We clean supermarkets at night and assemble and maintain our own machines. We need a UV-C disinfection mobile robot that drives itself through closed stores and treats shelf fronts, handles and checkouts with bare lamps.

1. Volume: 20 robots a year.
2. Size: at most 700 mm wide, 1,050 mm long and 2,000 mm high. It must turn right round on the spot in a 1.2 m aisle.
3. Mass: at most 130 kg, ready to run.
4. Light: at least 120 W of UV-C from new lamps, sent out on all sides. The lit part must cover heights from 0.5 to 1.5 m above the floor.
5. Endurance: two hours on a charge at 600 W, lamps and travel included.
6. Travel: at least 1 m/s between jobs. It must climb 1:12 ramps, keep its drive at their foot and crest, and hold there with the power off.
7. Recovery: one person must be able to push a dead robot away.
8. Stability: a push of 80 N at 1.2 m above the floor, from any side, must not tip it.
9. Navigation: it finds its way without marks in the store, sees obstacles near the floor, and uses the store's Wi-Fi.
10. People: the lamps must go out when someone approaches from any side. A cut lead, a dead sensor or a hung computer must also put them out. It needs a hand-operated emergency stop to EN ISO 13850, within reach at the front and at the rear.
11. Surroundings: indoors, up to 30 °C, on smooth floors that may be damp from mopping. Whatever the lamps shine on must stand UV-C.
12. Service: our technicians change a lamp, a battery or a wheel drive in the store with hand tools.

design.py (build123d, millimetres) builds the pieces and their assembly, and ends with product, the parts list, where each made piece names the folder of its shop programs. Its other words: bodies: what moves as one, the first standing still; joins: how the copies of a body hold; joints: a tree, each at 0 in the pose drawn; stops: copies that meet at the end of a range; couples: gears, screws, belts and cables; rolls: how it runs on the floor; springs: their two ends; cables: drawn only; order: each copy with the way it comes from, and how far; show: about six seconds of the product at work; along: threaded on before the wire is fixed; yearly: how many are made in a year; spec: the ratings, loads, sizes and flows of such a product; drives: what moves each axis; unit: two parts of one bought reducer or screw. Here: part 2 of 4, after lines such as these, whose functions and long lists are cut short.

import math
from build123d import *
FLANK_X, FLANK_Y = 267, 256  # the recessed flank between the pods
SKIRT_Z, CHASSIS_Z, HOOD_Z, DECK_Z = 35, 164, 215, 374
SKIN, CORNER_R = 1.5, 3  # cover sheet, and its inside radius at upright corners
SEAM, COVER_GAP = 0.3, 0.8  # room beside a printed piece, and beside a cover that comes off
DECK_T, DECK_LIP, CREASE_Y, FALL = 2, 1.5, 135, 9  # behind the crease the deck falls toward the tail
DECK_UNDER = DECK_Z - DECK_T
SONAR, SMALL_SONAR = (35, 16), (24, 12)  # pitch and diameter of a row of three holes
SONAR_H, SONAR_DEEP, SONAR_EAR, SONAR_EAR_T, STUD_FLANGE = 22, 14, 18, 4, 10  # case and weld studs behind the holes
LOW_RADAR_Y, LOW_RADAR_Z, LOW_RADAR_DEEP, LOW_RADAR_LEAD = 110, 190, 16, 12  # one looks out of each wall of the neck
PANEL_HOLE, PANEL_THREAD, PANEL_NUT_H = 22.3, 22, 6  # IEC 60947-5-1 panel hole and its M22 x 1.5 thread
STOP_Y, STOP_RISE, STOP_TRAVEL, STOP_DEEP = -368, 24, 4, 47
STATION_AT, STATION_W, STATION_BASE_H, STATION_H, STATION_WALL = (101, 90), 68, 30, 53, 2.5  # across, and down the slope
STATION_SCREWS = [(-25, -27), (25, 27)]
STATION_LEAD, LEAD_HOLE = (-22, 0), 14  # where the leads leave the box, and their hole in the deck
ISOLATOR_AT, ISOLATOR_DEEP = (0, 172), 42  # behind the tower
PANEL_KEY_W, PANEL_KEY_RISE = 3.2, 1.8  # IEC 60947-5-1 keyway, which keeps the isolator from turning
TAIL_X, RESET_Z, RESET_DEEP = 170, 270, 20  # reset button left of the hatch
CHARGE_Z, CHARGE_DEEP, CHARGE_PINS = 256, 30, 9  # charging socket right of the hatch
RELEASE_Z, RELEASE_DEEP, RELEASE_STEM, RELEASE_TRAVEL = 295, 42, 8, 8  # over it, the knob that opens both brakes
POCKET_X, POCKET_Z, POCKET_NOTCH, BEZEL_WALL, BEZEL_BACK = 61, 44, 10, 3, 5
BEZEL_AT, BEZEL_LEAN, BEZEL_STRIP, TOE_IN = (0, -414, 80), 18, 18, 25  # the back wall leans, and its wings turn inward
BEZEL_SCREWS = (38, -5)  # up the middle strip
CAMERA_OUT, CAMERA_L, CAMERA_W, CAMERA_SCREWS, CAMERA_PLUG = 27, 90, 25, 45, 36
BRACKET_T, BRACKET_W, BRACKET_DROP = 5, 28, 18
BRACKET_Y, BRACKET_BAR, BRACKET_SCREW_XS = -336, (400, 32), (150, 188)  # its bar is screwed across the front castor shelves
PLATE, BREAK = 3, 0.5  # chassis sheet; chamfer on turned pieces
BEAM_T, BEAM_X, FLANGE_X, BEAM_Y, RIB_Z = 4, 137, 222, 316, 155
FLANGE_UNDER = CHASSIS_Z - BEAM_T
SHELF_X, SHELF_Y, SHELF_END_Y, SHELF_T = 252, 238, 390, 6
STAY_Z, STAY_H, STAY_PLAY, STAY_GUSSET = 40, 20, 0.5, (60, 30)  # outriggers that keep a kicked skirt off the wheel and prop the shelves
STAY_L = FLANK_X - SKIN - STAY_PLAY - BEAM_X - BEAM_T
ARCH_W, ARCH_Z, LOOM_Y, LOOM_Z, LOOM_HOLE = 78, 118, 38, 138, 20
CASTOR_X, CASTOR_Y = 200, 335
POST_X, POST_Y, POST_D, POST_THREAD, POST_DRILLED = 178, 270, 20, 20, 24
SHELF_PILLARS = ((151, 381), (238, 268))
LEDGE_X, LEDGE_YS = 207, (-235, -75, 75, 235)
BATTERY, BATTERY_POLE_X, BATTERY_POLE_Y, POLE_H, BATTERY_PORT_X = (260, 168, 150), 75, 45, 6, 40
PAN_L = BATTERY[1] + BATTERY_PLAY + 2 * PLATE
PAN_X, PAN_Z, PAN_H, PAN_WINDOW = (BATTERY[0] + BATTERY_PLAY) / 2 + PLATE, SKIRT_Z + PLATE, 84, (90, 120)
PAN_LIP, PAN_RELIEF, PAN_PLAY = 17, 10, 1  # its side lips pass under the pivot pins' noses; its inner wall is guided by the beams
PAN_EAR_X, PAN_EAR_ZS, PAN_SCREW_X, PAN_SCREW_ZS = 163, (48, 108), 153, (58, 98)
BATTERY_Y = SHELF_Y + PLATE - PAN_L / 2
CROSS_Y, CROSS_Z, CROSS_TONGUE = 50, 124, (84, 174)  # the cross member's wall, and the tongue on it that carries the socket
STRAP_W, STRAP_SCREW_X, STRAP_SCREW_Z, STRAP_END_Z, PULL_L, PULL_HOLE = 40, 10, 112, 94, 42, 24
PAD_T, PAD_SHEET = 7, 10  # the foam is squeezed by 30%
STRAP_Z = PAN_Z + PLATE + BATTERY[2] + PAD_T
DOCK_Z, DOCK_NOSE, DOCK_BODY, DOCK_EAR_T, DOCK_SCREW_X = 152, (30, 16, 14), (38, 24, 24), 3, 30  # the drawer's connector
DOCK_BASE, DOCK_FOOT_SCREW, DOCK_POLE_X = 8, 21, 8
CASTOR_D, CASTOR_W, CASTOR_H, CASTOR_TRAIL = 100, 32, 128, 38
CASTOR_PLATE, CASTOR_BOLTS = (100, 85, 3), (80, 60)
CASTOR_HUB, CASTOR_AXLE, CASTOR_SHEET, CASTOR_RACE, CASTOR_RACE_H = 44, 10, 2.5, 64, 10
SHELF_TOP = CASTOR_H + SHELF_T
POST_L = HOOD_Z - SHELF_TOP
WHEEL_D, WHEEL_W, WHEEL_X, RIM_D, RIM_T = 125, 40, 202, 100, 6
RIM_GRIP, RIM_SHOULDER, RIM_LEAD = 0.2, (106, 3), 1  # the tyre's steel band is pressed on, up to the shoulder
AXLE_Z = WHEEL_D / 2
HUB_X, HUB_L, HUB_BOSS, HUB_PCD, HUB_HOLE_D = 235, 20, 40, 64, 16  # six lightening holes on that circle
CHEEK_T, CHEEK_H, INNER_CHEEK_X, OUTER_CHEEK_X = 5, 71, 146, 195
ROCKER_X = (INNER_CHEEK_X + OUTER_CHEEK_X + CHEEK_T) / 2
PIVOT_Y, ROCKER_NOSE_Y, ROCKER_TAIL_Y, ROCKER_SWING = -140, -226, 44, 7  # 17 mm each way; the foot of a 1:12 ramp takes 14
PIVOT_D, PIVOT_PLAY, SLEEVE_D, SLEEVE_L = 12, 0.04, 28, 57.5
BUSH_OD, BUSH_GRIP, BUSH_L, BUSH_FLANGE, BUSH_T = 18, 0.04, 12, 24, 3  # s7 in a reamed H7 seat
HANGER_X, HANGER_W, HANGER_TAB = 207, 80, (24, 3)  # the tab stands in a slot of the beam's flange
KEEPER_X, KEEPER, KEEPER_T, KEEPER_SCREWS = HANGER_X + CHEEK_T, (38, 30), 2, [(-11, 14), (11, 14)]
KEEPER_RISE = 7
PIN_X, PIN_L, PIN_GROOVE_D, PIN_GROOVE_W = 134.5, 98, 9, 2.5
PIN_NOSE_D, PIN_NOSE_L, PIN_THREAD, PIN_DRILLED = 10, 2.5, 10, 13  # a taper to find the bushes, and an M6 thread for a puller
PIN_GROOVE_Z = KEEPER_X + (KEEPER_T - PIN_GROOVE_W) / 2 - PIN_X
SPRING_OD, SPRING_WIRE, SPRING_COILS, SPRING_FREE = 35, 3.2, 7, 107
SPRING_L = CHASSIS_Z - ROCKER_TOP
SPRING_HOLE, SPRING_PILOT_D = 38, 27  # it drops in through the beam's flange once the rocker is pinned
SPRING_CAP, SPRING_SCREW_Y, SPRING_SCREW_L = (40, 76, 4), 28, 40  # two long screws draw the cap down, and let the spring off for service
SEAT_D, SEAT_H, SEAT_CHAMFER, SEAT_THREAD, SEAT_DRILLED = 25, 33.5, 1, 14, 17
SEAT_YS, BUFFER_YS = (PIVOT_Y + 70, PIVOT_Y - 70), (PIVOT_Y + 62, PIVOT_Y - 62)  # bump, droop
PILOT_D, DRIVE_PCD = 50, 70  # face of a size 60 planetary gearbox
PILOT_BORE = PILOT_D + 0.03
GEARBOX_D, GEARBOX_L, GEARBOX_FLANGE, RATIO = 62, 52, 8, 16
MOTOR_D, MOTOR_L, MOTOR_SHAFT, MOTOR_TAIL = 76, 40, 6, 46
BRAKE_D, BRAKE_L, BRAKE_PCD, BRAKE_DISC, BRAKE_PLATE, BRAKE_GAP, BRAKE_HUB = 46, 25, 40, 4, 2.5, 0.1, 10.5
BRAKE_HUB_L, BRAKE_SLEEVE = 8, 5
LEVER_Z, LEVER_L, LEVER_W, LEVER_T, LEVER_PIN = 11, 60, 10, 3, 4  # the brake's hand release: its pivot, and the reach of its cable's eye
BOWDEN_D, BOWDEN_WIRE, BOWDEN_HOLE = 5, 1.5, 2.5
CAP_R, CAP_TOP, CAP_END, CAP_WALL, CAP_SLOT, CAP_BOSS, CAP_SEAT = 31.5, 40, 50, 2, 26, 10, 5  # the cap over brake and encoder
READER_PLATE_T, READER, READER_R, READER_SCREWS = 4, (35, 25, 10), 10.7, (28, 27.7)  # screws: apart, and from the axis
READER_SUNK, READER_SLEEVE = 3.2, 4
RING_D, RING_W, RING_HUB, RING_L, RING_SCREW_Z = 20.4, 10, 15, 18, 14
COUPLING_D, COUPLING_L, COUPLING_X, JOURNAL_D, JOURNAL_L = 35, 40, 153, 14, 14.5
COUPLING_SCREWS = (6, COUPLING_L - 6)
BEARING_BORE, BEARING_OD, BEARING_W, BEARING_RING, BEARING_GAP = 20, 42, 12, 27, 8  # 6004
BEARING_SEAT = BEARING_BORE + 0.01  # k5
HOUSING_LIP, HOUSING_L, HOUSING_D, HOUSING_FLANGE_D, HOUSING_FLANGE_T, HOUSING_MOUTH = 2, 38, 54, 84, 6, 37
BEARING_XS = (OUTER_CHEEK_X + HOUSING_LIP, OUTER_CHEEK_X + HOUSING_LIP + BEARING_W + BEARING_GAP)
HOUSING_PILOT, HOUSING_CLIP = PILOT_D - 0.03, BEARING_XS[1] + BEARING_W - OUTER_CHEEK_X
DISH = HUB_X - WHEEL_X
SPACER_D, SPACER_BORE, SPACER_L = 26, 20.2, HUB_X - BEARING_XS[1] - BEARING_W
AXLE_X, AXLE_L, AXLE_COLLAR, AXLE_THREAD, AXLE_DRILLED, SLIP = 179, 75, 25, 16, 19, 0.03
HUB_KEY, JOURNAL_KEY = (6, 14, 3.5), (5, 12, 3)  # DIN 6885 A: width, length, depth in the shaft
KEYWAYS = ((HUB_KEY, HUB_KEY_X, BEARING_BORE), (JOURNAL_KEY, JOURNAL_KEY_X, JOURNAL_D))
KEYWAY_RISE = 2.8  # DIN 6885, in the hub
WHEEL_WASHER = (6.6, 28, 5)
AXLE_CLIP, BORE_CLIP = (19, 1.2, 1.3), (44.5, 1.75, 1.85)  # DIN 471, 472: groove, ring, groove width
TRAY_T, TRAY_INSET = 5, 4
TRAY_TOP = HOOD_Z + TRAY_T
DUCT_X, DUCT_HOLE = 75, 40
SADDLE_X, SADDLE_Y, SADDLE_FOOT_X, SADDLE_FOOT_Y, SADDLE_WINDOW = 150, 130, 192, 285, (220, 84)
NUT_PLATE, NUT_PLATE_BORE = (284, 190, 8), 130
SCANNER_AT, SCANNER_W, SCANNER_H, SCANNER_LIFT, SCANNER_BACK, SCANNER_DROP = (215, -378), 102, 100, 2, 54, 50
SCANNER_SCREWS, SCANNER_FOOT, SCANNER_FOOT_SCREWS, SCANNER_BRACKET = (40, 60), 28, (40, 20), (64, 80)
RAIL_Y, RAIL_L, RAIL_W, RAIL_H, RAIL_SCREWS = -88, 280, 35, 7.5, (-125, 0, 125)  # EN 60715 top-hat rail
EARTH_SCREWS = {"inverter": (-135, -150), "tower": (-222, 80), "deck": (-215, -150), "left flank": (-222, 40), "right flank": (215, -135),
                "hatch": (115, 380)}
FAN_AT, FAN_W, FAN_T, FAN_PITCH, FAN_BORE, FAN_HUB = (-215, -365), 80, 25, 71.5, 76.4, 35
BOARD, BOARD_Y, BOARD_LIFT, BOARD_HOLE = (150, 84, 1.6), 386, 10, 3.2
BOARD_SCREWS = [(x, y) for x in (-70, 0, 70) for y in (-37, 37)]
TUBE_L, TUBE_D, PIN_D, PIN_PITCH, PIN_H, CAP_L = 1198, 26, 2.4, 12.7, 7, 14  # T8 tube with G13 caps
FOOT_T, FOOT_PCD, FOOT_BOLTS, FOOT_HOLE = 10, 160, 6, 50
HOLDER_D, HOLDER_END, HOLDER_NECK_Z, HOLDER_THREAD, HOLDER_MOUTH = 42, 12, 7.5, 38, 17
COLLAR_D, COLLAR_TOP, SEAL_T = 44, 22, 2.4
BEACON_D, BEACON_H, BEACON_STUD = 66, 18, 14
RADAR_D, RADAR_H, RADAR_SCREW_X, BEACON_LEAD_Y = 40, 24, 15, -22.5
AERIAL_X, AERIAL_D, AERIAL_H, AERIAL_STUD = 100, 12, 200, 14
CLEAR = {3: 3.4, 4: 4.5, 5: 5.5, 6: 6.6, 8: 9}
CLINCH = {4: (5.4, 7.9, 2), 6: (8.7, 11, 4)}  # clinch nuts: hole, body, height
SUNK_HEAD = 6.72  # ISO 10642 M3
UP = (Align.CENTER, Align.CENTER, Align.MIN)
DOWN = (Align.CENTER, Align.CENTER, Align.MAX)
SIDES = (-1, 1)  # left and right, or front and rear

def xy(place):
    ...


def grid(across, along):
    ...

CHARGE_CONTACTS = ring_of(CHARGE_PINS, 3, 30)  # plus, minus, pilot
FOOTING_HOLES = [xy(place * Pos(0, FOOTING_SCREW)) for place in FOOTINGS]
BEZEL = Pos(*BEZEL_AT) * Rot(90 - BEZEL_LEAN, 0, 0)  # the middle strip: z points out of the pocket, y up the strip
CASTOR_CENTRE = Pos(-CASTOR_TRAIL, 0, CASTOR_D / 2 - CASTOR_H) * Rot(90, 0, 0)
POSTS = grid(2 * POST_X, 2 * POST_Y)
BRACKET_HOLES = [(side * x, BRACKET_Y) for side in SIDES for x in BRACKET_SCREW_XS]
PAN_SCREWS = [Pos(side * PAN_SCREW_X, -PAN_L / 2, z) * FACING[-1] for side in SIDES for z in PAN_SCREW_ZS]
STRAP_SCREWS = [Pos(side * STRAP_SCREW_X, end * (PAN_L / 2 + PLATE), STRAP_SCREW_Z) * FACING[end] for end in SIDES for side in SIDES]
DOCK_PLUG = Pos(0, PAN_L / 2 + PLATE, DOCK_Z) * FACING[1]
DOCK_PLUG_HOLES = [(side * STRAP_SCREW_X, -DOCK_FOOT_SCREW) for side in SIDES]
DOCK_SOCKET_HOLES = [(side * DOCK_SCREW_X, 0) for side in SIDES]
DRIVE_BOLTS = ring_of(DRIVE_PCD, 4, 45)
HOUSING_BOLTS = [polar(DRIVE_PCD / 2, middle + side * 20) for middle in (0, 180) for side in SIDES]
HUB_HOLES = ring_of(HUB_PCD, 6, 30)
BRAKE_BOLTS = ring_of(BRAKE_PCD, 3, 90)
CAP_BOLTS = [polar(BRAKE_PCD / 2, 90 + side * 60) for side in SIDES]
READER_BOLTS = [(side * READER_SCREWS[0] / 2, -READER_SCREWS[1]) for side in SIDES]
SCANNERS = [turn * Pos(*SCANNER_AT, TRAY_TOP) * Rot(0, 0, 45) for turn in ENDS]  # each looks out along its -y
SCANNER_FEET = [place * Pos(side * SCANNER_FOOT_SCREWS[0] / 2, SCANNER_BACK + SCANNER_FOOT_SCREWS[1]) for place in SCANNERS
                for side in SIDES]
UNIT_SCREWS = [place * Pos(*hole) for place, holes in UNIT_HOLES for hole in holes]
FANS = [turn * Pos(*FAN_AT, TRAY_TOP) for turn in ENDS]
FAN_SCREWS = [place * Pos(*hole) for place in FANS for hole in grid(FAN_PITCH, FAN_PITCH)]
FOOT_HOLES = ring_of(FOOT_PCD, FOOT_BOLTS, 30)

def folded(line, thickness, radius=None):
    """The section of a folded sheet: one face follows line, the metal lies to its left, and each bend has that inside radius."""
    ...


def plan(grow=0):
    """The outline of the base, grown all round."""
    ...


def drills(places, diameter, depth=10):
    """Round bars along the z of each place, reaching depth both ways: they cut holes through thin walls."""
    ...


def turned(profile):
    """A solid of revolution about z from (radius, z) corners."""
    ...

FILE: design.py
def make_holder_collar():
    seat = HOLDER_MOUTH + SEAL_T
    with BuildPart() as collar:
        add(turned([(HOLDER_THREAD / 2, HOLDER_NECK_Z + 0.5), (COLLAR_D / 2 - 1, HOLDER_NECK_Z + 0.5), (COLLAR_D / 2, HOLDER_NECK_Z + 1.5),
                    (COLLAR_D / 2, HOLDER_MOUTH), (HOLDER_D / 2, seat), (HOLDER_D / 2 - 1.5, COLLAR_TOP), (TUBE_D / 2 + 0.5, COLLAR_TOP),
                    (TUBE_D / 2 + 0.5, seat), (HOLDER_THREAD / 2, seat)]))
    return collar.part


def make_aerial():
    with BuildPart() as aerial:
        add(turned([(0, -AERIAL_STUD), (3, -AERIAL_STUD), (3, 0), (AERIAL_D / 2, 0), (AERIAL_D / 2, 0.45 * AERIAL_H), (4, 0.6 * AERIAL_H),
                    (3.5, AERIAL_H), (0, AERIAL_H)]))
        fillet(aerial.edges().group_by(Axis.Z)[-1], 3)
    return aerial.part


def make_beacon():
    with BuildPart() as beacon:
        Cylinder(BEACON_D / 2, BEACON_H, align=UP)
        fillet(beacon.edges().group_by(Axis.Z)[-1], 5)
        Cylinder(PANEL_THREAD / 2, BEACON_STUD, align=DOWN)
    return beacon.part


def make_radar():
    with BuildPart() as radar:
        Cylinder(RADAR_D / 2, RADAR_H, align=UP)
        fillet(radar.edges().group_by(Axis.Z)[-1], 6)
        add(drills([Pos(side * RADAR_SCREW_X, 0) for side in SIDES], 3, 7), mode=Mode.SUBTRACT)
    return radar.part


# ======== Bought controls and sensors on the covers


def make_stop_body():
    """Collar and threaded barrel."""
    with BuildPart() as body:
        Cylinder(15, 8, align=UP)
        fillet(body.edges().group_by(Axis.Z)[-1], 1.2)
        Cylinder(PANEL_THREAD / 2, 19, align=DOWN)
        with Locations((0, 0, -4)):  # the head's stem slides here
            Cylinder(9.15, 12, align=UP, mode=Mode.SUBTRACT)
    return body.part


def make_stop_head():
    with BuildPart() as head:
        with Locations((0, 0, STOP_RISE)):
            Cylinder(20, 9, align=DOWN)
            fillet(head.edges().group_by(Axis.Z)[-1], 5)
            fillet(head.edges().group_by(Axis.Z)[0], 1.5)
            Cylinder(9, STOP_RISE + 4 - STOP_TRAVEL, align=DOWN)
        with Locations((0, 0, 8 + STOP_TRAVEL)):
            Cone(13, 16, 3, align=UP)
    return head.part


def make_stop_contacts():
    with BuildPart() as contacts:
        with Locations((0, 0, -19)):
            Box(29.5, 29.5, 6, align=DOWN)
            fillet(contacts.edges().filter_by(Axis.Z), 2)
            with GridLocations(10, 0, 2, 1):  # two normally closed blocks
                Box(9.7, 38, STOP_DEEP - 19, align=DOWN)
    return contacts.part


def make_panel_nut():
    with BuildPart() as nut:
        with BuildSketch():
            RegularPolygon(13.5, 6, major_radius=False)
            Circle(PANEL_THREAD / 2, mode=Mode.SUBTRACT)
        extrude(amount=PANEL_NUT_H)
    return nut.part


def make_station_base():
    with BuildPart() as base:
        with BuildSketch():
            RectangleRounded(STATION_W, STATION_W, 5)
        extrude(amount=STATION_BASE_H)
        offset(amount=-STATION_WALL, openings=base.faces().sort_by(Axis.Z)[-1])
        with Locations(*STATION_SCREWS):  # bosses with M4 inserts
            Cylinder(5, 10, align=UP)
            Cylinder(2, 9, align=UP, mode=Mode.SUBTRACT)
        add(drills([Pos(*STATION_LEAD)], LEAD_HOLE + 3), mode=Mode.SUBTRACT)
    return base.part


def make_station_lid():
    with BuildPart() as lid:
        with BuildSketch(Plane.XY.offset(STATION_BASE_H)):
            RectangleRounded(STATION_W, STATION_W, 5)
        extrude(amount=STATION_H - STATION_BASE_H)
        offset(amount=-STATION_WALL, openings=lid.faces().sort_by(Axis.Z)[0])
        fillet(lid.faces().sort_by(Axis.Z)[-1].edges(), 2.4)
        add(drills([Pos(0, 0, STATION_H)], PANEL_HOLE), mode=Mode.SUBTRACT)
        add(drills([Pos(*at, STATION_H) for at in grid(STATION_W - 15, STATION_W - 15)], 6, 1.2), mode=Mode.SUBTRACT)  # sunk lid screws
    return lid.part


def make_isolator_body():
    """It passes up through the deck; z = 0 is the deck's top."""
    with BuildPart() as body:
        with Locations((0, 0, -DECK_T)):
            Cylinder(22, ISOLATOR_DEEP - DECK_T, align=DOWN)
            Cylinder(PANEL_THREAD / 2, 12, align=UP)
            Box(PANEL_KEY_W - 0.4, PANEL_THREAD / 2 + PANEL_KEY_RISE - 0.2, DECK_T - 0.2, align=(Align.CENTER, Align.MIN, Align.MIN))
        with Locations((0, 0, -10)):
            Cylinder(4.05, 20, align=UP, mode=Mode.SUBTRACT)
    return body.part


def make_isolator_knob():
    with BuildPart() as knob:
        add(turned([(0, -10), (4, -10), (4, 10), (11, 10), (11, 16), (18, 19), (18, 28), (0, 28)]))
        fillet(knob.edges().group_by(Axis.Z)[-1], 4)
        with PolarLocations(20, 6):  # finger flutes
            Cylinder(4, 28, align=UP, mode=Mode.SUBTRACT)
    return knob.part


def panel_sensor(deep):
    """z = 0 is the cover's inner face; the lens looks along -z."""
    with BuildPart() as sensor:
        with Locations((0, 0, -SKIN)):
            Cylinder(12, 2.5, align=DOWN)
            fillet(sensor.edges().group_by(Axis.Z)[0], 2)
            Cylinder(PANEL_THREAD / 2, SKIN + deep, align=UP)
    return sensor.part


def make_motion_sensor():
    return panel_sensor(20)


def make_low_radar():
    return panel_sensor(LOW_RADAR_DEEP)


def make_release_body():
    """The sheaths of both cables end at its back; a quarter turn locks the knob when it is out."""
    with BuildPart() as body:
        with Locations((0, 0, -SKIN)):
            Cylinder(14, 3, align=DOWN)
            chamfer(body.edges().group_by(Axis.Z)[0], 1)
            Cylinder(PANEL_THREAD / 2, SKIN + RELEASE_DEEP, align=UP)
        add(drills([Pos()], RELEASE_STEM + 0.1, 3 * RELEASE_TRAVEL), mode=Mode.SUBTRACT)
        add(drills([Pos(side * BOWDEN_D / 2, 0, RELEASE_DEEP) for side in SIDES], BOWDEN_HOLE, RELEASE_DEEP / 2), mode=Mode.SUBTRACT)
    return body.part


def make_release_knob():
    stem, end = RELEASE_STEM / 2, 3 * RELEASE_TRAVEL
    with BuildPart() as knob:
        add(turned([(0, end), (stem, end), (stem, -SKIN - 3), (7, -SKIN - 3), (7, -14), (15, -18), (15, -24), (0, -24)]))
        fillet(knob.edges().group_by(Axis.Z)[0], 3)
    return knob.part


def make_reset_button():
    """A piezo button, which has no travel."""
    with BuildPart() as button:
        with Locations((0, 0, -SKIN)):
            Cylinder(14, 2, align=DOWN)
            chamfer(button.edges().group_by(Axis.Z)[0], 1)
            Cylinder(PANEL_THREAD / 2, SKIN + RESET_DEEP, align=UP)
    return button.part


def make_charge_socket():
    """Its contacts are sleeves, sunk in the insulator."""
    with BuildPart() as socket:
        with Locations((0, 0, -SKIN)):
            Cylinder(14, 3, align=DOWN)
            Cylinder(PANEL_THREAD / 2, SKIN + CHARGE_DEEP, align=UP)
            Cylinder(9, 20, mode=Mode.SUBTRACT)
            Box(3, 10, 20, align=(Align.CENTER, Align.MIN, Align.CENTER), mode=Mode.SUBTRACT)  # keyway
            Cylinder(7.5, 10, align=UP)
        add(drills([Pos(*at) for at in CHARGE_CONTACTS], 3.5, 12), mode=Mode.SUBTRACT)
    return socket.part


def sonar_module(pitch, diameter):
    """A sender between two receivers, which look through the cover along -z, with a bus socket in and out."""
    with BuildPart() as module:
        Box(2 * pitch + diameter + 4, SONAR_H, SONAR_DEEP, align=UP)
        with BuildSketch():
            SlotCenterToCenter(2 * (pitch + SONAR_EAR), STUD_FLANGE + 4)
        extrude(amount=SONAR_EAR_T)
        with GridLocations(pitch, 0, 3, 1):
            Cylinder(diameter / 2 - 0.3, 0.5, align=DOWN)
        with GridLocations(2 * (pitch + SONAR_EAR), 0, 2, 1):
            Cylinder(CLEAR[3] / 2, SONAR_EAR_T, align=UP, mode=Mode.SUBTRACT)
            Cylinder(STUD_FLANGE / 2 + 0.25, 1.3, align=UP, mode=Mode.SUBTRACT)
        with Locations(*[(end * SONAR_EAR, SONAR_H / 2, SONAR_DEEP / 2) for end in SIDES]):
            Box(12, 6, 6)
    return module.part


def make_sonar():
    return sonar_module(*SONAR)


def make_small_sonar():
    return sonar_module(*SMALL_SONAR)


def make_camera_case():
    with BuildPart() as case:
        with BuildSketch():
            SlotOverall(CAMERA_L, CAMERA_W, rotation=90)
        extrude(amount=CAMERA_W)
        fillet(case.faces().sort_by(Axis.Z)[0].edges(), 2)
        with BuildSketch(Plane.XY.offset(CAMERA_W)):
            SlotOverall(CAMERA_L - 4, CAMERA_W - 4, rotation=90)
        extrude(amount=-2, mode=Mode.SUBTRACT)
        add(drills([Pos(0, end * CAMERA_SCREWS / 2) for end in SIDES], 3, 4), mode=Mode.SUBTRACT)
    return case.part


def make_camera_glass():
    with BuildPart() as glass:
        with BuildSketch(Plane.XY.offset(CAMERA_W)):
            SlotOverall(CAMERA_L - 4, CAMERA_W - 4, rotation=90)
        extrude(amount=-2)
        add(drills([Pos(0, y, CAMERA_W) for y in (-32, -17, 4, 33)], 8, 0.5), mode=Mode.SUBTRACT)  # colour, stereo and projector windows
    return glass.part


def make_scanner_case():
    """It hangs upside down, with its window in the slot; z = 0 is the tray's top."""
    with BuildPart() as case:
        with BuildSketch(Plane.XY.offset(SCANNER_LIFT)):
            Circle(SCANNER_W / 2)
            Rectangle(SCANNER_W, SCANNER_BACK, align=(Align.CENTER, Align.MIN))
        extrude(amount=SCANNER_H - 4)
        fillet(case.faces().sort_by(Axis.Z)[-1].edges(), 3)
        add(drills([Pos(side * SCANNER_SCREWS[0] / 2, SCANNER_BACK, SCANNER_SCREWS[1]) * Rot(90, 0, 0) for side in SIDES], 5, 9),
            mode=Mode.SUBTRACT)
    return case.part


def make_scanner_window():
    with BuildPart() as window:
        add(turned([(0, SCANNER_LIFT), (39, SCANNER_LIFT), (39, -TRAY_T), (46, 4 - SCANNER_DROP), (47, 4 - SCANNER_DROP),
                    (47, -SCANNER_DROP), (0, -SCANNER_DROP)]))
    return window.part


# ======== Chassis


def make_side_beam():
    """Drawn for the right; its holes stand at both ends, so that it serves the left too."""
    top = CHASSIS_Z - SKIRT_Z
    with BuildPart() as beam:
        extrude(Plane.XZ * folded([(FLANGE_X, top), (BEAM_X, top), (BEAM_X, 0)], BEAM_T), amount=BEAM_Y, both=True)
        with BuildSketch(Plane.YZ) as waste:
            with Locations(*[(end * (FLANK_Y + 100), RIB_Z - SKIRT_Z) for end in SIDES]):  # the flange ends at the pods
                Rectangle(200, 50, align=(Align.CENTER, Align.MIN))
            with Locations(*[(end * (SHELF_Y + 100), SHELF_TOP - SKIRT_Z) for end in SIDES]):  # a rib runs on over each castor shelf
                Rectangle(200, 200, align=(Align.CENTER, Align.MAX))
            RectangleRounded(ARCH_W, 2 * (ARCH_Z - SKIRT_Z), 5)  # the gearbox swings in this arch
        extrude(waste.sketch, amount=2 * FLANGE_X, mode=Mode.SUBTRACT)
        web = Pos(BEAM_X, 0, -SKIRT_Z) * Rot(0, 90, 0)
        add(drills([Pos(0, end * LOOM_Y, LOOM_Z) * web for end in SIDES], LOOM_HOLE), mode=Mode.SUBTRACT)
        add(drills([Pos(0, end * PIVOT_Y, AXLE_Z) * web for end in SIDES], PIVOT_D), mode=Mode.SUBTRACT)
        add(drills([Pos(ROCKER_X, end * y, top) for end in SIDES for y in BUFFER_YS], CLEAR[6]), mode=Mode.SUBTRACT)
        add(drills([Pos(ROCKER_X, 0, top)], SPRING_HOLE), mode=Mode.SUBTRACT)
        add(drills([Pos(ROCKER_X, end * SPRING_SCREW_Y, top) for end in SIDES], CLINCH[6][0]), mode=Mode.SUBTRACT)
        add(drills([Pos(LEDGE_X, y, top) for y in LEDGE_YS], 4), mode=Mode.SUBTRACT)  # M4
        with Locations(*[(HANGER_X + CHEEK_T / 2, end * PIVOT_Y, top) for end in SIDES]):  # for the hanger's tab
            Box(CHEEK_T + SEAM, HANGER_TAB[0] + SEAM, 3 * BEAM_T, mode=Mode.SUBTRACT)
    return beam.part


def make_skirt_stay():
    """x runs out from the beam. The drawer's ear is screwed to its gusset."""
    top, (foot, head) = SHELF_TOP - STAY_Z, STAY_GUSSET
    with BuildPart() as stay:
        with BuildSketch():
            Polygon((0, 0), (STAY_L, 0), (STAY_L, STAY_H), (foot, STAY_H), (head, top), (0, top), align=None)
            with Locations(*[(PAN_SCREW_X - BEAM_X - BEAM_T, z - STAY_Z) for z in PAN_SCREW_ZS]):
                Circle(2.5, mode=Mode.SUBTRACT)  # M5
        extrude(amount=BEAM_T)
    return stay.part


def floor_windows(y):
    with BuildSketch() as windows:
        with Locations((0, y)):
            with GridLocations(PAN_WINDOW[0] + 30, 0, 2, 1):
                RectangleRounded(*PAN_WINDOW, 10)
    return windows.sketch


def make_cross_member():
    """Drawn for the front. The drawer slides on its floor, and docks in the socket on its wall."""
    (width, top), wall = CROSS_TONGUE, CROSS_Z - SKIRT_Z
    with BuildPart() as member:
        extrude(Plane.YZ * folded([(-SHELF_Y, 0), (-CROSS_Y, 0), (-CROSS_Y, top - SKIRT_Z)], PLATE), amount=BEAM_X, both=True)
        with BuildSketch(Plane.XZ):
            half = [(BEAM_X, 0), (BEAM_X, wall), (width / 2, wall), (width / 2, top - SKIRT_Z)]
            Polygon(*half, *[(-x, z) for x, z in half[::-1]], align=None)
            fillet(vertices().filter_by(lambda corner: abs(corner.X) < width), 6)
            with Locations((0, DOCK_Z - SKIRT_Z)):
                Rectangle(DOCK_BODY[0] + 2, DOCK_BODY[1] + 2, mode=Mode.SUBTRACT)
                with Locations(*DOCK_SOCKET_HOLES):
                    Circle(2, mode=Mode.SUBTRACT)  # M4
        extrude(amount=SHELF_Y, both=True, mode=Mode.INTERSECT)
        extrude(floor_windows(-BATTERY_Y), amount=PLATE, mode=Mode.SUBTRACT)
    return member.part


def make_battery_pan():
    """The drawer. Screwed home by its ears, its outer wall (-y) ties the two beams together."""
    half, (low, high) = PAN_L / 2, (z - PAN_Z for z in PAN_EAR_ZS)
    root = [(PAN_X - PAN_RELIEF, 0), (PAN_X - PAN_RELIEF, low)]
    outer = [*root, (PAN_EAR_X, low), (PAN_EAR_X, high), (STRAP_W, high), (STRAP_W - 10, PAN_H)]
    inner = [*root, (BEAM_X - PAN_PLAY, low), (BEAM_X - PAN_PLAY, PAN_LIP), (STRAP_W - 10, PAN_H)]
    with BuildPart() as pan:
        extrude(Plane.YZ * folded([(-half, PAN_H), (-half, 0), (half, 0), (half, PAN_H)], PLATE), amount=PAN_EAR_X, both=True)
        with BuildPart(mode=Mode.INTERSECT):
            for edge, y, deep in ((outer, -half, PLATE), (inner, PLATE - half, PAN_L - PLATE)):
                with BuildSketch(Plane.XZ.offset(-y)):
                    Polygon(*edge, *[(-x, z) for x, z in edge[::-1]], align=None)
                extrude(amount=-deep)
        extrude(Plane.XZ * folded([(-PAN_X, PAN_LIP), (-PAN_X, 0), (PAN_X, 0), (PAN_X, PAN_LIP)], PLATE), amount=half - PAN_RELIEF, both=True)
        extrude(floor_windows(0), amount=PLATE, mode=Mode.SUBTRACT)
        add(drills([Pos(0, 0, -PAN_Z) * place for place in PAN_SCREWS], CLEAR[5]), mode=Mode.SUBTRACT)
        add(drills([Pos(0, 0, -PAN_Z) * place for place in STRAP_SCREWS], 4), mode=Mode.SUBTRACT)  # M4
    return pan.part


def make_castor_shelf():
    """Drawn for the front right; turned over, it serves the left."""
    with BuildPart() as shelf:
        with BuildSketch():
            with Locations((BEAM_X, -SHELF_Y)):
                Rectangle(SHELF_X - BEAM_X, SHELF_END_Y - SHELF_Y, align=(Align.MIN, Align.MAX))
            fillet(vertices().filter_by(lambda corner: corner.X > CASTOR_X or corner.Y < -CASTOR_Y), 8)
        extrude(amount=SHELF_T)
        add(drills([Pos(CASTOR_X + x, y - CASTOR_Y) for x, y in grid(*CASTOR_BOLTS)] + [Pos(POST_X, -POST_Y)], CLEAR[8]), mode=Mode.SUBTRACT)
        add(drills([Pos(x, -y) for x, y in SHELF_PILLARS] + [Pos(x, BRACKET_Y) for x in BRACKET_SCREW_XS], 5), mode=Mode.SUBTRACT)  # M5
    return shelf.part


def make_pivot_hanger():
    """Carries the outer end of a rocker's pin; the origin is on the pin."""
    top = FLANGE_UNDER - AXLE_Z
    with BuildPart() as hanger:
        with BuildSketch():
            Polygon((-HANGER_W / 2, top), (-18, -18), (18, -18), (HANGER_W / 2, top), align=None)
            fillet(vertices().group_by(Axis.Y)[0], 12)
            with Locations((0, top)):
                Rectangle(*HANGER_TAB, align=(Align.CENTER, Align.MIN))
            with Locations(*KEEPER_SCREWS):
                Circle(2, mode=Mode.SUBTRACT)  # M4
        extrude(amount=CHEEK_T)
        with Locations((0, 0, CHEEK_T)):
            CounterSinkHole(PIVOT_D / 2, PIVOT_D / 2 + BREAK, counter_sink_angle=90)
    return hanger.part


def make_pin_keeper():
    """Its fork rides in the pin's groove and goes in with it, as its head."""
    with BuildPart() as keeper:
        with BuildSketch():
            with Locations((0, KEEPER_RISE)):
                RectangleRounded(*KEEPER, 3)
            with Locations((0, -PIVOT_D / 2)):
                SlotCenterToCenter(PIVOT_D, PIN_GROOVE_D + 0.8, rotation=90, mode=Mode.SUBTRACT)
            with Locations(*KEEPER_SCREWS):
                Circle(CLEAR[4] / 2, mode=Mode.SUBTRACT)
        extrude(amount=KEEPER_T)
    return keeper.part


def make_camera_bracket():
    """A bar with a bent tongue; it comes off with the cameras to let the front drawer out."""
    back, top = BEZEL * Pos(0, 0, -BEZEL_BACK), SHELF_TOP + BRACKET_T
    low = (back * Pos(0, -BRACKET_DROP)).position
    knee = low.Y + (top - low.Z) * math.tan(math.radians(BEZEL_LEAN))
    with BuildPart() as bracket:
        extrude(Plane.YZ * folded([(BRACKET_Y, top), (knee, top), (low.Y, low.Z)], BRACKET_T), amount=BRACKET_W / 2, both=True)
        with BuildSketch(Plane.XY.offset(SHELF_TOP)):
            with Locations((0, BRACKET_Y)):
                RectangleRounded(*BRACKET_BAR, 5)
        extrude(amount=BRACKET_T)
        add(drills([Pos(*at, top) for at in BRACKET_HOLES], CLEAR[5]), mode=Mode.SUBTRACT)
        add(drills([back * Pos(0, up) for up in BEZEL_SCREWS], 5, BRACKET_T + 0.5), mode=Mode.SUBTRACT)  # M5
    return bracket.part


def make_battery_strap():
    """It spans the drawer from wall to wall, carries the plug on its inner leg, and ends in a pull."""
    half = PAN_L / 2
    line = [(-half - PULL_L, STRAP_END_Z), (-half, STRAP_END_Z), (-half, STRAP_Z), (half, STRAP_Z), (half, STRAP_SCREW_Z - 10)]
    with BuildPart() as strap:
        extrude(Plane.YZ * folded(line, PLATE), amount=STRAP_W / 2, both=True)
        fillet(strap.edges().filter_by(Axis.Z).group_by(Axis.Y)[0], 8)
        add(drills([Pos(0, PULL_HOLE / 2 + 6 - half - PULL_L, STRAP_END_Z)], PULL_HOLE), mode=Mode.SUBTRACT)
        add(drills(STRAP_SCREWS, CLEAR[4]), mode=Mode.SUBTRACT)
        add(drills([DOCK_PLUG * Pos(*at) for at in DOCK_PLUG_HOLES], 4), mode=Mode.SUBTRACT)  # M4
    return strap.part


def make_battery_pad():
    """Drawn a little into the battery that it presses down."""
    with BuildPart() as pad:
        Box(STRAP_W - 4, BATTERY[1] - 20, PAD_SHEET, align=DOWN)
    return pad.part


def make_post():
    with BuildPart() as post:
        Cylinder(POST_D / 2, POST_L, align=UP)
        chamfer(post.edges().filter_by(GeomType.CIRCLE), BREAK)
        with Locations((0, 0, 0), (0, 0, POST_L)):  # M8
            Cylinder(4, 2 * POST_THREAD, mode=Mode.SUBTRACT)
            Cylinder(3.4, 2 * POST_DRILLED, mode=Mode.SUBTRACT)
    return post.part


def make_tray():
    with BuildPart() as tray:
        with BuildSketch():
            add(plan(-TRAY_INSET))
            with Locations(*[(side * DUCT_X, 0) for side in SIDES]):
                Circle(DUCT_HOLE / 2, mode=Mode.SUBTRACT)
            with Locations(*[xy(place) for place in SCANNERS]):
                Circle(SCANNER_W / 2 - 2, mode=Mode.SUBTRACT)
            with Locations(*[xy(place) for place in FANS]):  # finger-safe grilles
                for k in range(-3, 4):
                    with Locations((10 * k, 0)):
                        SlotOverall(2 * math.sqrt((FAN_BORE / 2) ** 2 - (10 * abs(k) + 3) ** 2), 6, rotation=90, mode=Mode.SUBTRACT)
            with Locations(*POSTS):
                Circle(CLEAR[8] / 2, mode=Mode.SUBTRACT)
            with Locations(*[xy(place) for place in UNIT_SCREWS + FAN_SCREWS + SCANNER_FEET], *[(x, RAIL_Y) for x in RAIL_SCREWS],
                           *EARTH_SCREWS.values()):
                Circle(2, mode=Mode.SUBTRACT)  # M4
            with Locations(*FOOTING_HOLES):
                Circle(CLEAR[4] / 2, mode=Mode.SUBTRACT)
            with Locations(*[(x, BOARD_Y + y) for x, y in BOARD_SCREWS]):
                Circle(1.5, mode=Mode.SUBTRACT)  # M3
        extrude(amount=TRAY_T)
    return tray.part

def make_saddle():
    """The deck frame: it carries deck and tower straight down to the four posts."""
    top = DECK_UNDER - TRAY_TOP
    inner = SADDLE_X - PLATE
    line = [(-SADDLE_FOOT_X, 0), (-inner, 0), (-inner, top - PLATE), (inner, top - PLATE), (inner, 0), (SADDLE_FOOT_X, 0)]
    with BuildPart() as saddle:
        extrude(Plane.XZ * folded(line, PLATE), amount=SADDLE_FOOT_Y, both=True)
        with BuildSketch(Plane.YZ):
            half = [(SADDLE_FOOT_Y, 0), (SADDLE_FOOT_Y, 25), (SADDLE_Y, top - 20), (SADDLE_Y, top)]
            Polygon(*half, *[(-y, z) for y, z in half[::-1]], align=None)
            with Locations((0, top / 2)):
                RectangleRounded(*SADDLE_WINDOW, 20, mode=Mode.SUBTRACT)
        extrude(amount=SADDLE_FOOT_X, both=True, mode=Mode.INTERSECT)
        add(drills([Pos(*at) for at in POSTS] + [Pos(*at, top) for at in FOOT_HOLES], CLEAR[8]), mode=Mode.SUBTRACT)
        add(drills([Pos(0, 0, top)], FOOT_HOLE), mode=Mode.SUBTRACT)
    return saddle.part


def make_nut_plate():
    """The tower's nuts bear on it, and it carries the tower's moment out to the saddle's walls."""
    width, length, thickness = NUT_PLATE
    with BuildPart() as plate:
        with BuildSketch():
            RectangleRounded(width, length, 10)
            Circle(NUT_PLATE_BORE / 2, mode=Mode.SUBTRACT)
            with Locations(*FOOT_HOLES):
                Circle(CLEAR[8] / 2, mode=Mode.SUBTRACT)
        extrude(amount=thickness)
    return plate.part


def make_scanner_bracket():
    width, height = SCANNER_BRACKET
    with BuildPart() as bracket:
        extrude(Plane.YZ * folded([(0, height), (0, 0), (SCANNER_FOOT, 0)], PLATE), amount=width / 2, both=True)
        add(drills([Pos(side * SCANNER_FOOT_SCREWS[0] / 2, SCANNER_FOOT_SCREWS[1]) for side in SIDES], CLEAR[4]), mode=Mode.SUBTRACT)
        with BuildSketch(Plane.XZ):  # slots, to level the scan
            with Locations(*[(side * SCANNER_SCREWS[0] / 2, SCANNER_SCREWS[1]) for side in SIDES]):
                SlotCenterToCenter(3, CLEAR[5], rotation=90)
        extrude(amount=PLATE, both=True, mode=Mode.SUBTRACT)
    return bracket.part


def make_din_rail():
    line = [(-RAIL_W / 2, RAIL_H - 1), (-13.5, RAIL_H - 1), (-13.5, 0), (13.5, 0), (13.5, RAIL_H - 1), (RAIL_W / 2, RAIL_H - 1)]
    with BuildPart() as rail:
        extrude(Plane.YZ * folded(line, 1, 0.8), amount=RAIL_L / 2, both=True)
        add(drills([Pos(x, 0) for x in RAIL_SCREWS], CLEAR[4]), mode=Mode.SUBTRACT)
    return rail.part


# ======== Drive unit


def make_rocker_cheek():
    """The origin is on the axle, x runs toward the tail. It has the holes for the gearbox and the threads for the bearing housing."""
    half = CHEEK_H / 2
    with BuildPart() as cheek:
        with BuildSketch():
            Polygon((ROCKER_NOSE_Y, half), (ROCKER_NOSE_Y, half - 15), (PIVOT_Y - 12, -24), (-ROCKER_TAIL_Y, -half), (ROCKER_TAIL_Y, -half),
                    (ROCKER_TAIL_Y, half), align=None)
            fillet(vertices().filter_by(lambda corner: corner.Y < half - 1), 6)
            Circle(PILOT_BORE / 2, mode=Mode.SUBTRACT)
            with Locations(*DRIVE_BOLTS):
                Circle(CLEAR[6] / 2, mode=Mode.SUBTRACT)
            with Locations(*HOUSING_BOLTS):
                Circle(3, mode=Mode.SUBTRACT)  # M6
            with Locations((PIVOT_Y, 0)):
                Circle(SLEEVE_D / 2 + 0.15, mode=Mode.SUBTRACT)
        extrude(amount=CHEEK_T)
    return cheek.part


def make_rocker_web():
    with BuildPart() as web:
        with BuildSketch():
            with Locations((0, (ROCKER_NOSE_Y + ROCKER_TAIL_Y) / 2)):
                RectangleRounded(OUTER_CHEEK_X - INNER_CHEEK_X, ROCKER_TAIL_Y - ROCKER_NOSE_Y, 2)
            with Locations(*[(0, y) for y in (0, *SEAT_YS)]):
                Circle(CLEAR[6] / 2, mode=Mode.SUBTRACT)
        extrude(amount=CHEEK_T)
    return web.part


def make_pivot_sleeve():
    with BuildPart() as sleeve:
        Cylinder(SLEEVE_D / 2, SLEEVE_L)
        Cylinder(BUSH_OD / 2, SLEEVE_L, mode=Mode.SUBTRACT)
        chamfer(sleeve.edges().filter_by(GeomType.CIRCLE), BREAK)
    return sleeve.part


def make_pivot_pin():
    with BuildPart() as pin:
        Cylinder((PIVOT_D - PIVOT_PLAY) / 2, PIN_L, align=UP)
        chamfer(pin.edges().group_by(Axis.Z)[-1], BREAK)
        add(turned([(PIN_NOSE_D / 2, 0), (PIVOT_D, 0), ((PIVOT_D - PIVOT_PLAY) / 2, PIN_NOSE_L)]), mode=Mode.SUBTRACT)
        with Locations((0, 0, PIN_L)):  # M6
            Cylinder(3, PIN_THREAD, align=DOWN, mode=Mode.SUBTRACT)
            Cylinder(2.5, PIN_DRILLED, align=DOWN, mode=Mode.SUBTRACT)
        with BuildSketch(Plane.XY.offset(PIN_GROOVE_Z)):
            Circle(PIVOT_D)
            Circle(PIN_GROOVE_D / 2, mode=Mode.SUBTRACT)
        extrude(amount=PIN_GROOVE_W, mode=Mode.SUBTRACT)
    return pin.part


def make_stop_seat():
    """It meets a buffer at the end of the rocker's swing."""
    with BuildPart() as seat:
        Cylinder(SEAT_D / 2, SEAT_H, align=UP)
        chamfer(seat.edges().filter_by(GeomType.CIRCLE), SEAT_CHAMFER)
        Cylinder(3, SEAT_THREAD, align=UP, mode=Mode.SUBTRACT)  # M6
        Cylinder(2.5, SEAT_DRILLED, align=UP, mode=Mode.SUBTRACT)
    return seat.part


def make_wheel_spring():
    with BuildPart() as spring:
        Cylinder(SPRING_OD / 2, SPRING_L, align=UP)
        Cylinder(SPRING_OD / 2 - SPRING_WIRE, SPRING_L, align=UP, mode=Mode.SUBTRACT)
    return spring.part


def make_spring_pilot():
    with BuildPart() as pilot:
        Cylinder(SPRING_PILOT_D / 2, CHEEK_T, align=UP)
        add(drills([Pos()], 6), mode=Mode.SUBTRACT)  # M6
    return pilot.part


def make_spring_cap():
    width, length, thickness = SPRING_CAP
    with BuildPart() as cap:
        with BuildSketch():
            RectangleRounded(width, length, 12)
            with GridLocations(0, 2 * SPRING_SCREW_Y, 1, 2):
                Circle(CLEAR[6] / 2, mode=Mode.SUBTRACT)
        extrude(amount=thickness)
    return cap.part


def make_bearing_housing():
    """Both 6004 bearings go in from the wheel's side, between the lip and a circlip."""
    groove, _, width = BORE_CLIP
    pilot, barrel, bore, flange = HOUSING_PILOT / 2, HOUSING_D / 2, BEARING_OD / 2, CHEEK_T + HOUSING_FLANGE_T
    with BuildPart() as housing:
        add(turned([(HOUSING_MOUTH / 2, 0), (pilot - BREAK, 0), (pilot, BREAK), (pilot, CHEEK_T), (HOUSING_FLANGE_D / 2, CHEEK_T),
                    (HOUSING_FLANGE_D / 2, flange), (barrel, flange), (barrel, HOUSING_L - BREAK), (barrel - BREAK, HOUSING_L),
                    (bore + BREAK, HOUSING_L), (bore, HOUSING_L - BREAK), (bore, HOUSING_LIP), (HOUSING_MOUTH / 2, HOUSING_LIP)]))
        with Locations((0, 0, HOUSING_CLIP)):
            Cylinder(groove / 2, width, align=UP, mode=Mode.SUBTRACT)
        add(drills([Pos(*at, CHEEK_T) for at in HOUSING_BOLTS], CLEAR[6]), mode=Mode.SUBTRACT)
    return housing.part


def make_axle():
    groove, _, width = AXLE_CLIP
    first, second = (x - AXLE_X for x in BEARING_XS)
    seat, hub, journal = BEARING_SEAT / 2, (BEARING_BORE - SLIP) / 2, (JOURNAL_D - SLIP) / 2
    with BuildPart() as axle:
        add(turned([(0, 0), (journal - BREAK, 0), (journal, BREAK), (journal, JOURNAL_L), (seat - BREAK, JOURNAL_L),
                    (seat, JOURNAL_L + BREAK), (seat, first + BEARING_W), (AXLE_COLLAR / 2, first + BEARING_W), (AXLE_COLLAR / 2, second),
                    (seat, second), (seat, second + BEARING_W), (hub, second + BEARING_W), (hub, AXLE_L - BREAK), (hub - BREAK, AXLE_L),
                    (0, AXLE_L)]))
        with BuildSketch(Plane.XY.offset(first - width)):
            Circle(BEARING_BORE)
            Circle(groove / 2, mode=Mode.SUBTRACT)
        extrude(amount=width, mode=Mode.SUBTRACT)
        for (key, length, depth), x, diameter in KEYWAYS:
            with BuildSketch(Plane.YZ.offset(diameter / 2 - depth)):
                with Locations((0, x - AXLE_X)):
                    SlotOverall(length, key, rotation=90)
            extrude(amount=key, mode=Mode.SUBTRACT)
        with Locations((0, 0, AXLE_L)):  # M6
            Cylinder(3, AXLE_THREAD, align=DOWN, mode=Mode.SUBTRACT)
            Cylinder(2.5, AXLE_DRILLED, align=DOWN, mode=Mode.SUBTRACT)
    return axle.part


def make_axle_spacer():
    with BuildPart() as spacer:
        Cylinder(SPACER_D / 2, SPACER_L, align=UP)
        Cylinder(SPACER_BORE / 2, SPACER_L, align=UP, mode=Mode.SUBTRACT)
    return spacer.part


def make_wheel_hub():
    """Dished, so that the bearings lie inside the tread."""
    bore, rim, dish, end = BEARING_BORE / 2, (RIM_D + RIM_GRIP) / 2, RIM_D / 2 - RIM_T, DISH + HUB_L
    shoulder, face = RIM_SHOULDER[0] / 2, WHEEL_W + RIM_SHOULDER[1]
    with BuildPart() as hub:
        add(turned([(dish, 0), (rim - RIM_LEAD, 0), (rim, RIM_LEAD), (rim, WHEEL_W), (shoulder, WHEEL_W), (shoulder, face),
                    (HUB_BOSS / 2, face), (HUB_BOSS / 2, end - BREAK), (HUB_BOSS / 2 - BREAK, end), (bore + BREAK, end),
                    (bore, end - BREAK), (bore, DISH + BREAK), (bore + BREAK, DISH), (dish, DISH)]))
        with Locations(*HUB_HOLES):
            Hole(HUB_HOLE_D / 2)
        Box(bore + KEYWAY_RISE, HUB_KEY[0], end, align=(Align.MIN, Align.CENTER, Align.MIN), mode=Mode.SUBTRACT)
    return hub.part


def make_wheel_washer():
    bore, outside, thickness = WHEEL_WASHER
    with BuildPart() as washer:
        Cylinder(outside / 2, thickness, align=UP)
        Cylinder(bore / 2, thickness, align=UP, mode=Mode.SUBTRACT)
    return washer.part


def make_tread():
    with BuildPart() as tread:
        Cylinder(WHEEL_D / 2, WHEEL_W, align=UP)
        fillet(tread.edges().filter_by(GeomType.CIRCLE), 4)
        Cylinder(RIM_D / 2, WHEEL_W, align=UP, mode=Mode.SUBTRACT)
        chamfer(tread.edges().filter_by(GeomType.CIRCLE).filter_by(lambda edge: math.isclose(edge.radius, RIM_D / 2)), RIM_LEAD)
    return tread.part


def make_gearbox_case():
    """z = 0 is the mounting face; the output points to +z."""
    with BuildPart() as case:
        with BuildSketch():
            RectangleRounded(GEARBOX_D, GEARBOX_D, 4)
        extrude(amount=-GEARBOX_FLANGE)
        Cylinder(GEARBOX_D / 2 - 1, GEARBOX_L, align=DOWN)
        Cylinder(PILOT_D / 2, 3, align=UP)
        with Locations((0, 0, -GEARBOX_L)):
            Cylinder(MOTOR_D / 2, 6, align=UP)
            Cylinder(GEARBOX_D / 2 - 6, GEARBOX_L - 14, align=UP, mode=Mode.SUBTRACT)  # ring gear of both stages
        add(drills([Pos()], 20.1, 15), mode=Mode.SUBTRACT)
        add(drills([Pos(*at) for at in DRIVE_BOLTS], 6, GEARBOX_FLANGE), mode=Mode.SUBTRACT)
    return case.part


def make_gearbox_output():
    """Planet carrier and keyed output shaft."""
    shoulder = COUPLING_X - INNER_CHEEK_X
    with BuildPart() as output:
        add(turned([(0, -GEARBOX_L + 14), (5, -GEARBOX_L + 14), (5, -GEARBOX_L + 2), (24, -GEARBOX_L + 2), (24, -14.2), (10, -14.2),
                    (10, shoulder), (JOURNAL_D / 2, shoulder), (JOURNAL_D / 2, shoulder + 14), (0, shoulder + 14)]))
        with Locations((0, 0, shoulder + 1)):
            Box(JOURNAL_D / 2 + 2, JOURNAL_KEY[0], JOURNAL_KEY[1], align=(Align.MIN, Align.CENTER, Align.MIN))
    return output.part


def make_motor_stator():
    """z = 0 is the steel rear face that the brake works on; the gearbox lies toward -z."""
    with BuildPart() as stator:
        Cylinder(MOTOR_D / 2, MOTOR_L, align=DOWN)
        chamfer(stator.edges().filter_by(GeomType.CIRCLE), 1)
        with Locations((0, 0, -MOTOR_L / 2)):
            Cylinder(20.5, MOTOR_L - 17, mode=Mode.SUBTRACT)
        add(drills([Pos()], MOTOR_SHAFT + 0.1, MOTOR_L), mode=Mode.SUBTRACT)
        add(drills([Pos(*at) for at in BRAKE_BOLTS], 3, 9), mode=Mode.SUBTRACT)
        with Locations((0, 2 - MOTOR_D / 2, -MOTOR_L / 2)):  # socket for phases and Hall sensors
            Box(16, 12, 22, align=(Align.CENTER, Align.MAX, Align.CENTER))
    return stator.part


def make_motor_rotor():
    """Sun pinion, magnets, and the keyed tail shaft for brake and encoder."""
    with BuildPart() as rotor:
        with Locations((0, 0, -MOTOR_L - 13)):
            Cylinder(MOTOR_SHAFT / 2, MOTOR_L + 13 + MOTOR_TAIL, align=UP)
        with Locations((0, 0, -MOTOR_L / 2)):
            Cylinder(20, MOTOR_L - 17.4)
        with Locations((0, 0, 1)):
            Box(2, MOTOR_SHAFT / 2 + 0.8, BRAKE_HUB_L - 2, align=(Align.CENTER, Align.MIN, Align.MIN))
    return rotor.part


def make_brake_body():
    low = BRAKE_DISC + BRAKE_PLATE + BRAKE_GAP
    with BuildPart() as body:
        with Locations((0, 0, low)):
            Cylinder(BRAKE_D / 2, BRAKE_L - low, align=UP)
        chamfer(body.edges().group_by(Axis.Z)[-1], 0.5)
        with Locations(*BRAKE_BOLTS):  # spacer sleeves
            Cylinder(BRAKE_SLEEVE / 2, low, align=UP)
        add(drills([Pos()], BRAKE_HUB + 1, BRAKE_L), mode=Mode.SUBTRACT)
        add(drills([Pos(*at) for at in BRAKE_BOLTS], 3.2, BRAKE_L), mode=Mode.SUBTRACT)
        add(drills([Pos(side * BRAKE_D / 2, 0, LEVER_Z) * Rot(0, 90, 0) for side in SIDES], LEVER_PIN + 0.1, 4), mode=Mode.SUBTRACT)
    return body.part


def make_brake_lever():
    """The brake's hand release: a yoke that draws the armature back when its stem is pulled away from the motor."""
    inner, outer = BRAKE_D / 2 + 1, BRAKE_D / 2 + 5
    with BuildPart() as lever:
        with BuildSketch(Plane.XY.offset(LEVER_Z)):
            Circle(outer)
            with Locations((0, -LEVER_L / 2)):
                SlotCenterToCenter(LEVER_L, LEVER_W, rotation=90)
            Circle(inner, mode=Mode.SUBTRACT)
            split(bisect_by=Plane.XZ.offset(-LEVER_PIN), keep=Keep.TOP)
            with Locations((0, -LEVER_L)):
                Circle(BOWDEN_HOLE / 2, mode=Mode.SUBTRACT)
        extrude(amount=LEVER_T / 2, both=True)
        with Locations(*[Pos(side * (outer - 1), 0, LEVER_Z) * Rot(0, -side * 90, 0) for side in SIDES]):
            Cylinder(LEVER_PIN / 2, outer - BRAKE_D / 2 + 2.8, align=UP)
    return lever.part


def make_brake_armature():
    with BuildPart() as armature:
        with Locations((0, 0, BRAKE_DISC)):
            Cylinder(BRAKE_D / 2 - 0.5, BRAKE_PLATE, align=UP)
        add(drills([Pos()], BRAKE_HUB + 1), mode=Mode.SUBTRACT)
        add(drills([Pos(*at) for at in BRAKE_BOLTS], BRAKE_SLEEVE + 0.4), mode=Mode.SUBTRACT)
    return armature.part


def make_brake_disc():
    with BuildPart() as disc:
        Cylinder((BRAKE_PCD - BRAKE_SLEEVE) / 2 - 1, BRAKE_DISC, align=UP)
        Cylinder(BRAKE_HUB / 2, BRAKE_HUB_L, align=UP)
        add(drills([Pos()], MOTOR_SHAFT), mode=Mode.SUBTRACT)
        Box(2, MOTOR_SHAFT / 2 + 1, BRAKE_HUB_L, align=(Align.CENTER, Align.MIN, Align.MIN), mode=Mode.SUBTRACT)
    return disc.part


def make_reader_plate():
    """It carries the encoder's reader and the cap; the release cable's sheath ends on its tongue."""
    with BuildPart() as plate:
        with BuildSketch():
            Circle(BRAKE_D / 2 + 4)
            Rectangle(READER[0] + 5, READER_R + READER[1], align=(Align.CENTER, Align.MAX))
            fillet(vertices().group_by(Axis.Y)[0], 3)
            with Locations((0, -LEVER_L / 2)):
                SlotCenterToCenter(LEVER_L, LEVER_W + 4, rotation=90)
            Circle(RING_D / 2 + 1, mode=Mode.SUBTRACT)
            with Locations((0, -LEVER_L)):
                Circle(BOWDEN_HOLE / 2, mode=Mode.SUBTRACT)
            with Locations(*READER_BOLTS, *CAP_BOLTS):  # M3
                Circle(1.5, mode=Mode.SUBTRACT)
        extrude(amount=READER_PLATE_T)
        with Locations(*[(*at, READER_PLATE_T) for at in BRAKE_BOLTS]):
            CounterSinkHole(CLEAR[3] / 2, SUNK_HEAD / 2, counter_sink_angle=90)
    return plate.part


def cap_section(inset=0):
    with BuildSketch() as section:
        Circle(CAP_R - inset)
        Rectangle(2 * (CAP_R - inset), CAP_TOP - inset, align=(Align.CENTER, Align.MAX))
        fillet(vertices().group_by(Axis.Y)[0], 8 - inset)
    return section.sketch


def make_drive_cap():
    """It keeps water and grit off brake and encoder. z = 0 is the motor's rear face; lever and leads leave by the slot on top."""
    plate = BRAKE_L + READER_PLATE_T
    with BuildPart() as cap:
        extrude(Pos(0, 0, SEAM) * cap_section(), amount=CAP_END - SEAM)
        chamfer(cap.faces().sort_by(Axis.Z)[-1].edges(), 1)
        extrude(cap_section(CAP_WALL), amount=CAP_END - CAP_WALL, mode=Mode.SUBTRACT)
        with Locations((0, -CAP_TOP)):
            Box(CAP_SLOT, 4 * CAP_WALL, plate + READER[2], align=UP, mode=Mode.SUBTRACT)
        with Locations(*[(*at, plate) for at in CAP_BOLTS]):
            Cylinder(CAP_BOSS / 2, CAP_END - plate, align=UP)
        with Locations(*[(*at, CAP_END) for at in CAP_BOLTS]):
            CounterBoreHole(CLEAR[3] / 2, CAP_BOSS / 2 - 1.7, CAP_END - plate - CAP_SEAT, CAP_END - plate)
    return cap.part


def make_encoder_reader():
    """It lies toward +x of the ring."""
    length, depth, thickness = READER
    with BuildPart() as reader:
        with Locations((READER_R, 0, 0)):
            Box(depth, length, thickness, align=(Align.MIN, Align.CENTER, Align.MIN))
        fillet(reader.edges().filter_by(Axis.Z), 1.5)
        chamfer(reader.faces().sort_by(Axis.Z)[-1].edges(), 0.5)
        for wide, deep in ((CLEAR[3], thickness), (5.8, READER_SUNK)):  # slots, to set the air gap
            with BuildSketch(Plane.XY.offset(thickness)):
                with Locations(*[(-y, x) for x, y in READER_BOLTS]):
                    SlotCenterToCenter(2, wide)
            extrude(amount=-deep, mode=Mode.SUBTRACT)
        with Locations(Pos(READER_R + depth, 0, thickness / 2) * Rot(0, 90, 0)):
            Cylinder(3.45, READER_SLEEVE, align=UP)  # the cable's sleeve
        with Locations((READER_R + 4, 0, thickness)):
            Cylinder(1, 0.6, mode=Mode.SUBTRACT)  # marks the sensing point
    return reader.part


def make_encoder_ring():
    with BuildPart() as ring:
        Cylinder(RING_D / 2, RING_W, align=UP)
        Cylinder(RING_HUB / 2, RING_L, align=UP)
        add(drills([Pos()], MOTOR_SHAFT, RING_L), mode=Mode.SUBTRACT)
        with Locations(Pos(0, 0, RING_SCREW_Z) * Rot(90, 0, 0)):
            Cylinder(1.5, RING_HUB, align=UP, mode=Mode.SUBTRACT)
    return ring.part


def make_coupling():
    """Two keyed jaw hubs on a polyurethane spider."""
    with BuildPart() as coupling:
        Cylinder(COUPLING_D / 2, COUPLING_L, align=UP)
        chamfer(coupling.edges().filter_by(GeomType.CIRCLE), 0.5)
        with Locations((0, 0, COUPLING_L / 2)):
            with PolarLocations(COUPLING_D / 2, 6, 30):  # the spider's teeth lie in between the jaws
                Box(2, 7, COUPLING_L - 29, mode=Mode.SUBTRACT)
        add(drills([Pos()], JOURNAL_D, COUPLING_L), mode=Mode.SUBTRACT)
        Box(JOURNAL_D / 2 + 2.3, JOURNAL_KEY[0], COUPLING_L, align=(Align.MIN, Align.CENTER, Align.MIN), mode=Mode.SUBTRACT)
        with Locations(*[Pos(0, 0, z) * Rot(-90, 0, 0) for z in COUPLING_SCREWS]):  # M5 set screws
            Cylinder(2.5, COUPLING_D, align=UP, mode=Mode.SUBTRACT)
    return coupling.part


def make_castor_plate():
    length, width, thickness = CASTOR_PLATE
    floor = thickness + CASTOR_RACE_H + CASTOR_SHEET + 0.2
    with BuildPart() as plate:
        Box(length, width, thickness, align=DOWN)
        fillet(plate.edges().filter_by(Axis.Z), 7.5)
        with GridLocations(*CASTOR_BOLTS, 2, 2):
            Hole(CLEAR[8] / 2)
        with Locations((0, 0, -thickness)):  # upper ball race
            Cone(0.46 * CASTOR_RACE, 0.36 * CASTOR_RACE, 0.45 * CASTOR_RACE_H, align=DOWN)
        Cylinder(CASTOR_AXLE / 2 + 1, floor, align=DOWN)  # king pin, riveted under the fork
        with Locations((0, 0, -floor)):
            Cone(6, 9, 3, align=DOWN)
    return plate.part


def make_castor_fork():
    """The wheel trails toward -x."""
    top, axle = -CASTOR_PLATE[2] - CASTOR_RACE_H, CASTOR_D / 2 - CASTOR_H
    with BuildPart() as fork:
        with BuildSketch(Plane.YZ):  # a crown and two legs
            with Locations((0, top - CASTOR_H)):
                RectangleRounded(CASTOR_HUB + 2 * CASTOR_SHEET, 2 * CASTOR_H, 2.5 * CASTOR_SHEET)
                RectangleRounded(CASTOR_HUB, 2 * CASTOR_H - 2 * CASTOR_SHEET, 1.5 * CASTOR_SHEET, mode=Mode.SUBTRACT)
        extrude(amount=CASTOR_D, both=True)
        with BuildSketch(Plane.XZ):
            with Locations((-CASTOR_TRAIL, axle)):
                Circle(1.3 * CASTOR_AXLE)
            with Locations((0, top - CASTOR_RACE_H / 2)):
                Rectangle(CASTOR_RACE, CASTOR_RACE_H)
            make_hull()
        extrude(amount=CASTOR_D, both=True, mode=Mode.INTERSECT)
        with Locations((0, 0, top)):  # lower ball race
            Cone(CASTOR_RACE / 2, 0.46 * CASTOR_RACE, 0.5 * CASTOR_RACE_H, align=UP)
            Cylinder(CASTOR_AXLE / 2 + 1.1, 3 * CASTOR_RACE_H, mode=Mode.SUBTRACT)
        with Locations(CASTOR_CENTRE):
            Cylinder(CASTOR_AXLE / 2, CASTOR_HUB + 2 * CASTOR_SHEET + 16)
        for side in SIDES:  # bolt head and nut
            with BuildSketch(Plane((-CASTOR_TRAIL, side * (CASTOR_HUB / 2 + CASTOR_SHEET), axle), (1, 0, 0), (0, side, 0))):
                RegularPolygon(8, 6, major_radius=False)
            extrude(amount=6.5)
    return fork.part


def make_castor_wheel():
    with BuildPart() as wheel:
        with Locations(CASTOR_CENTRE):
            Cylinder(CASTOR_D / 2, CASTOR_W)
        fillet(wheel.edges().filter_by(GeomType.CIRCLE), 0.16 * CASTOR_W)
        with Locations(*[CASTOR_CENTRE * Pos(0, 0, side * CASTOR_W / 2) for side in SIDES]):
            Cylinder(0.38 * CASTOR_D, 0.06 * CASTOR_W, mode=Mode.SUBTRACT)  # the rim lies in from the tread
            Cylinder(0.33 * CASTOR_D, 0.6 * CASTOR_W, mode=Mode.SUBTRACT)
        with Locations(CASTOR_CENTRE):
            Cylinder(11, CASTOR_HUB - 0.4)
            Cylinder(CASTOR_AXLE / 2 + 0.1, CASTOR_HUB, mode=Mode.SUBTRACT)
    return wheel.part


# ======== Bought electrics and the control board


def make_battery():
    with BuildPart() as battery:
        Box(*BATTERY, align=UP)
        fillet(battery.edges(), 4)
        with Locations(*[(side * BATTERY_POLE_X, BATTERY_POLE_Y, BATTERY[2]) for side in SIDES]):  # poles, with their lugs
            Cylinder(10, 2 * POLE_H, align=UP)
        with Locations((BATTERY_PORT_X, BATTERY_POLE_Y, BATTERY[2])):  # the gauge's data socket
            Box(12, 20, 2 * POLE_H - 2, align=UP)
    return battery.part


def make_battery_plug():
    """z = 0 is its mounting face; the leads enter its base from above."""
    width, height, reach = DOCK_NOSE
    with BuildPart() as plug:
        Box(width + 4, height + 8, DOCK_BASE, align=UP)
        Box(width + 4, DOCK_FOOT_SCREW + 6, DOCK_EAR_T, align=(Align.CENTER, Align.MAX, Align.MIN))
        Box(width, height, DOCK_BASE + reach, align=UP)
        chamfer(plug.faces().sort_by(Axis.Z)[-1].edges(), 2.5)  # it finds the socket within 3 mm
        add(drills([Pos(*at) for at in DOCK_PLUG_HOLES], CLEAR[4], DOCK_EAR_T), mode=Mode.SUBTRACT)
    return plug.part
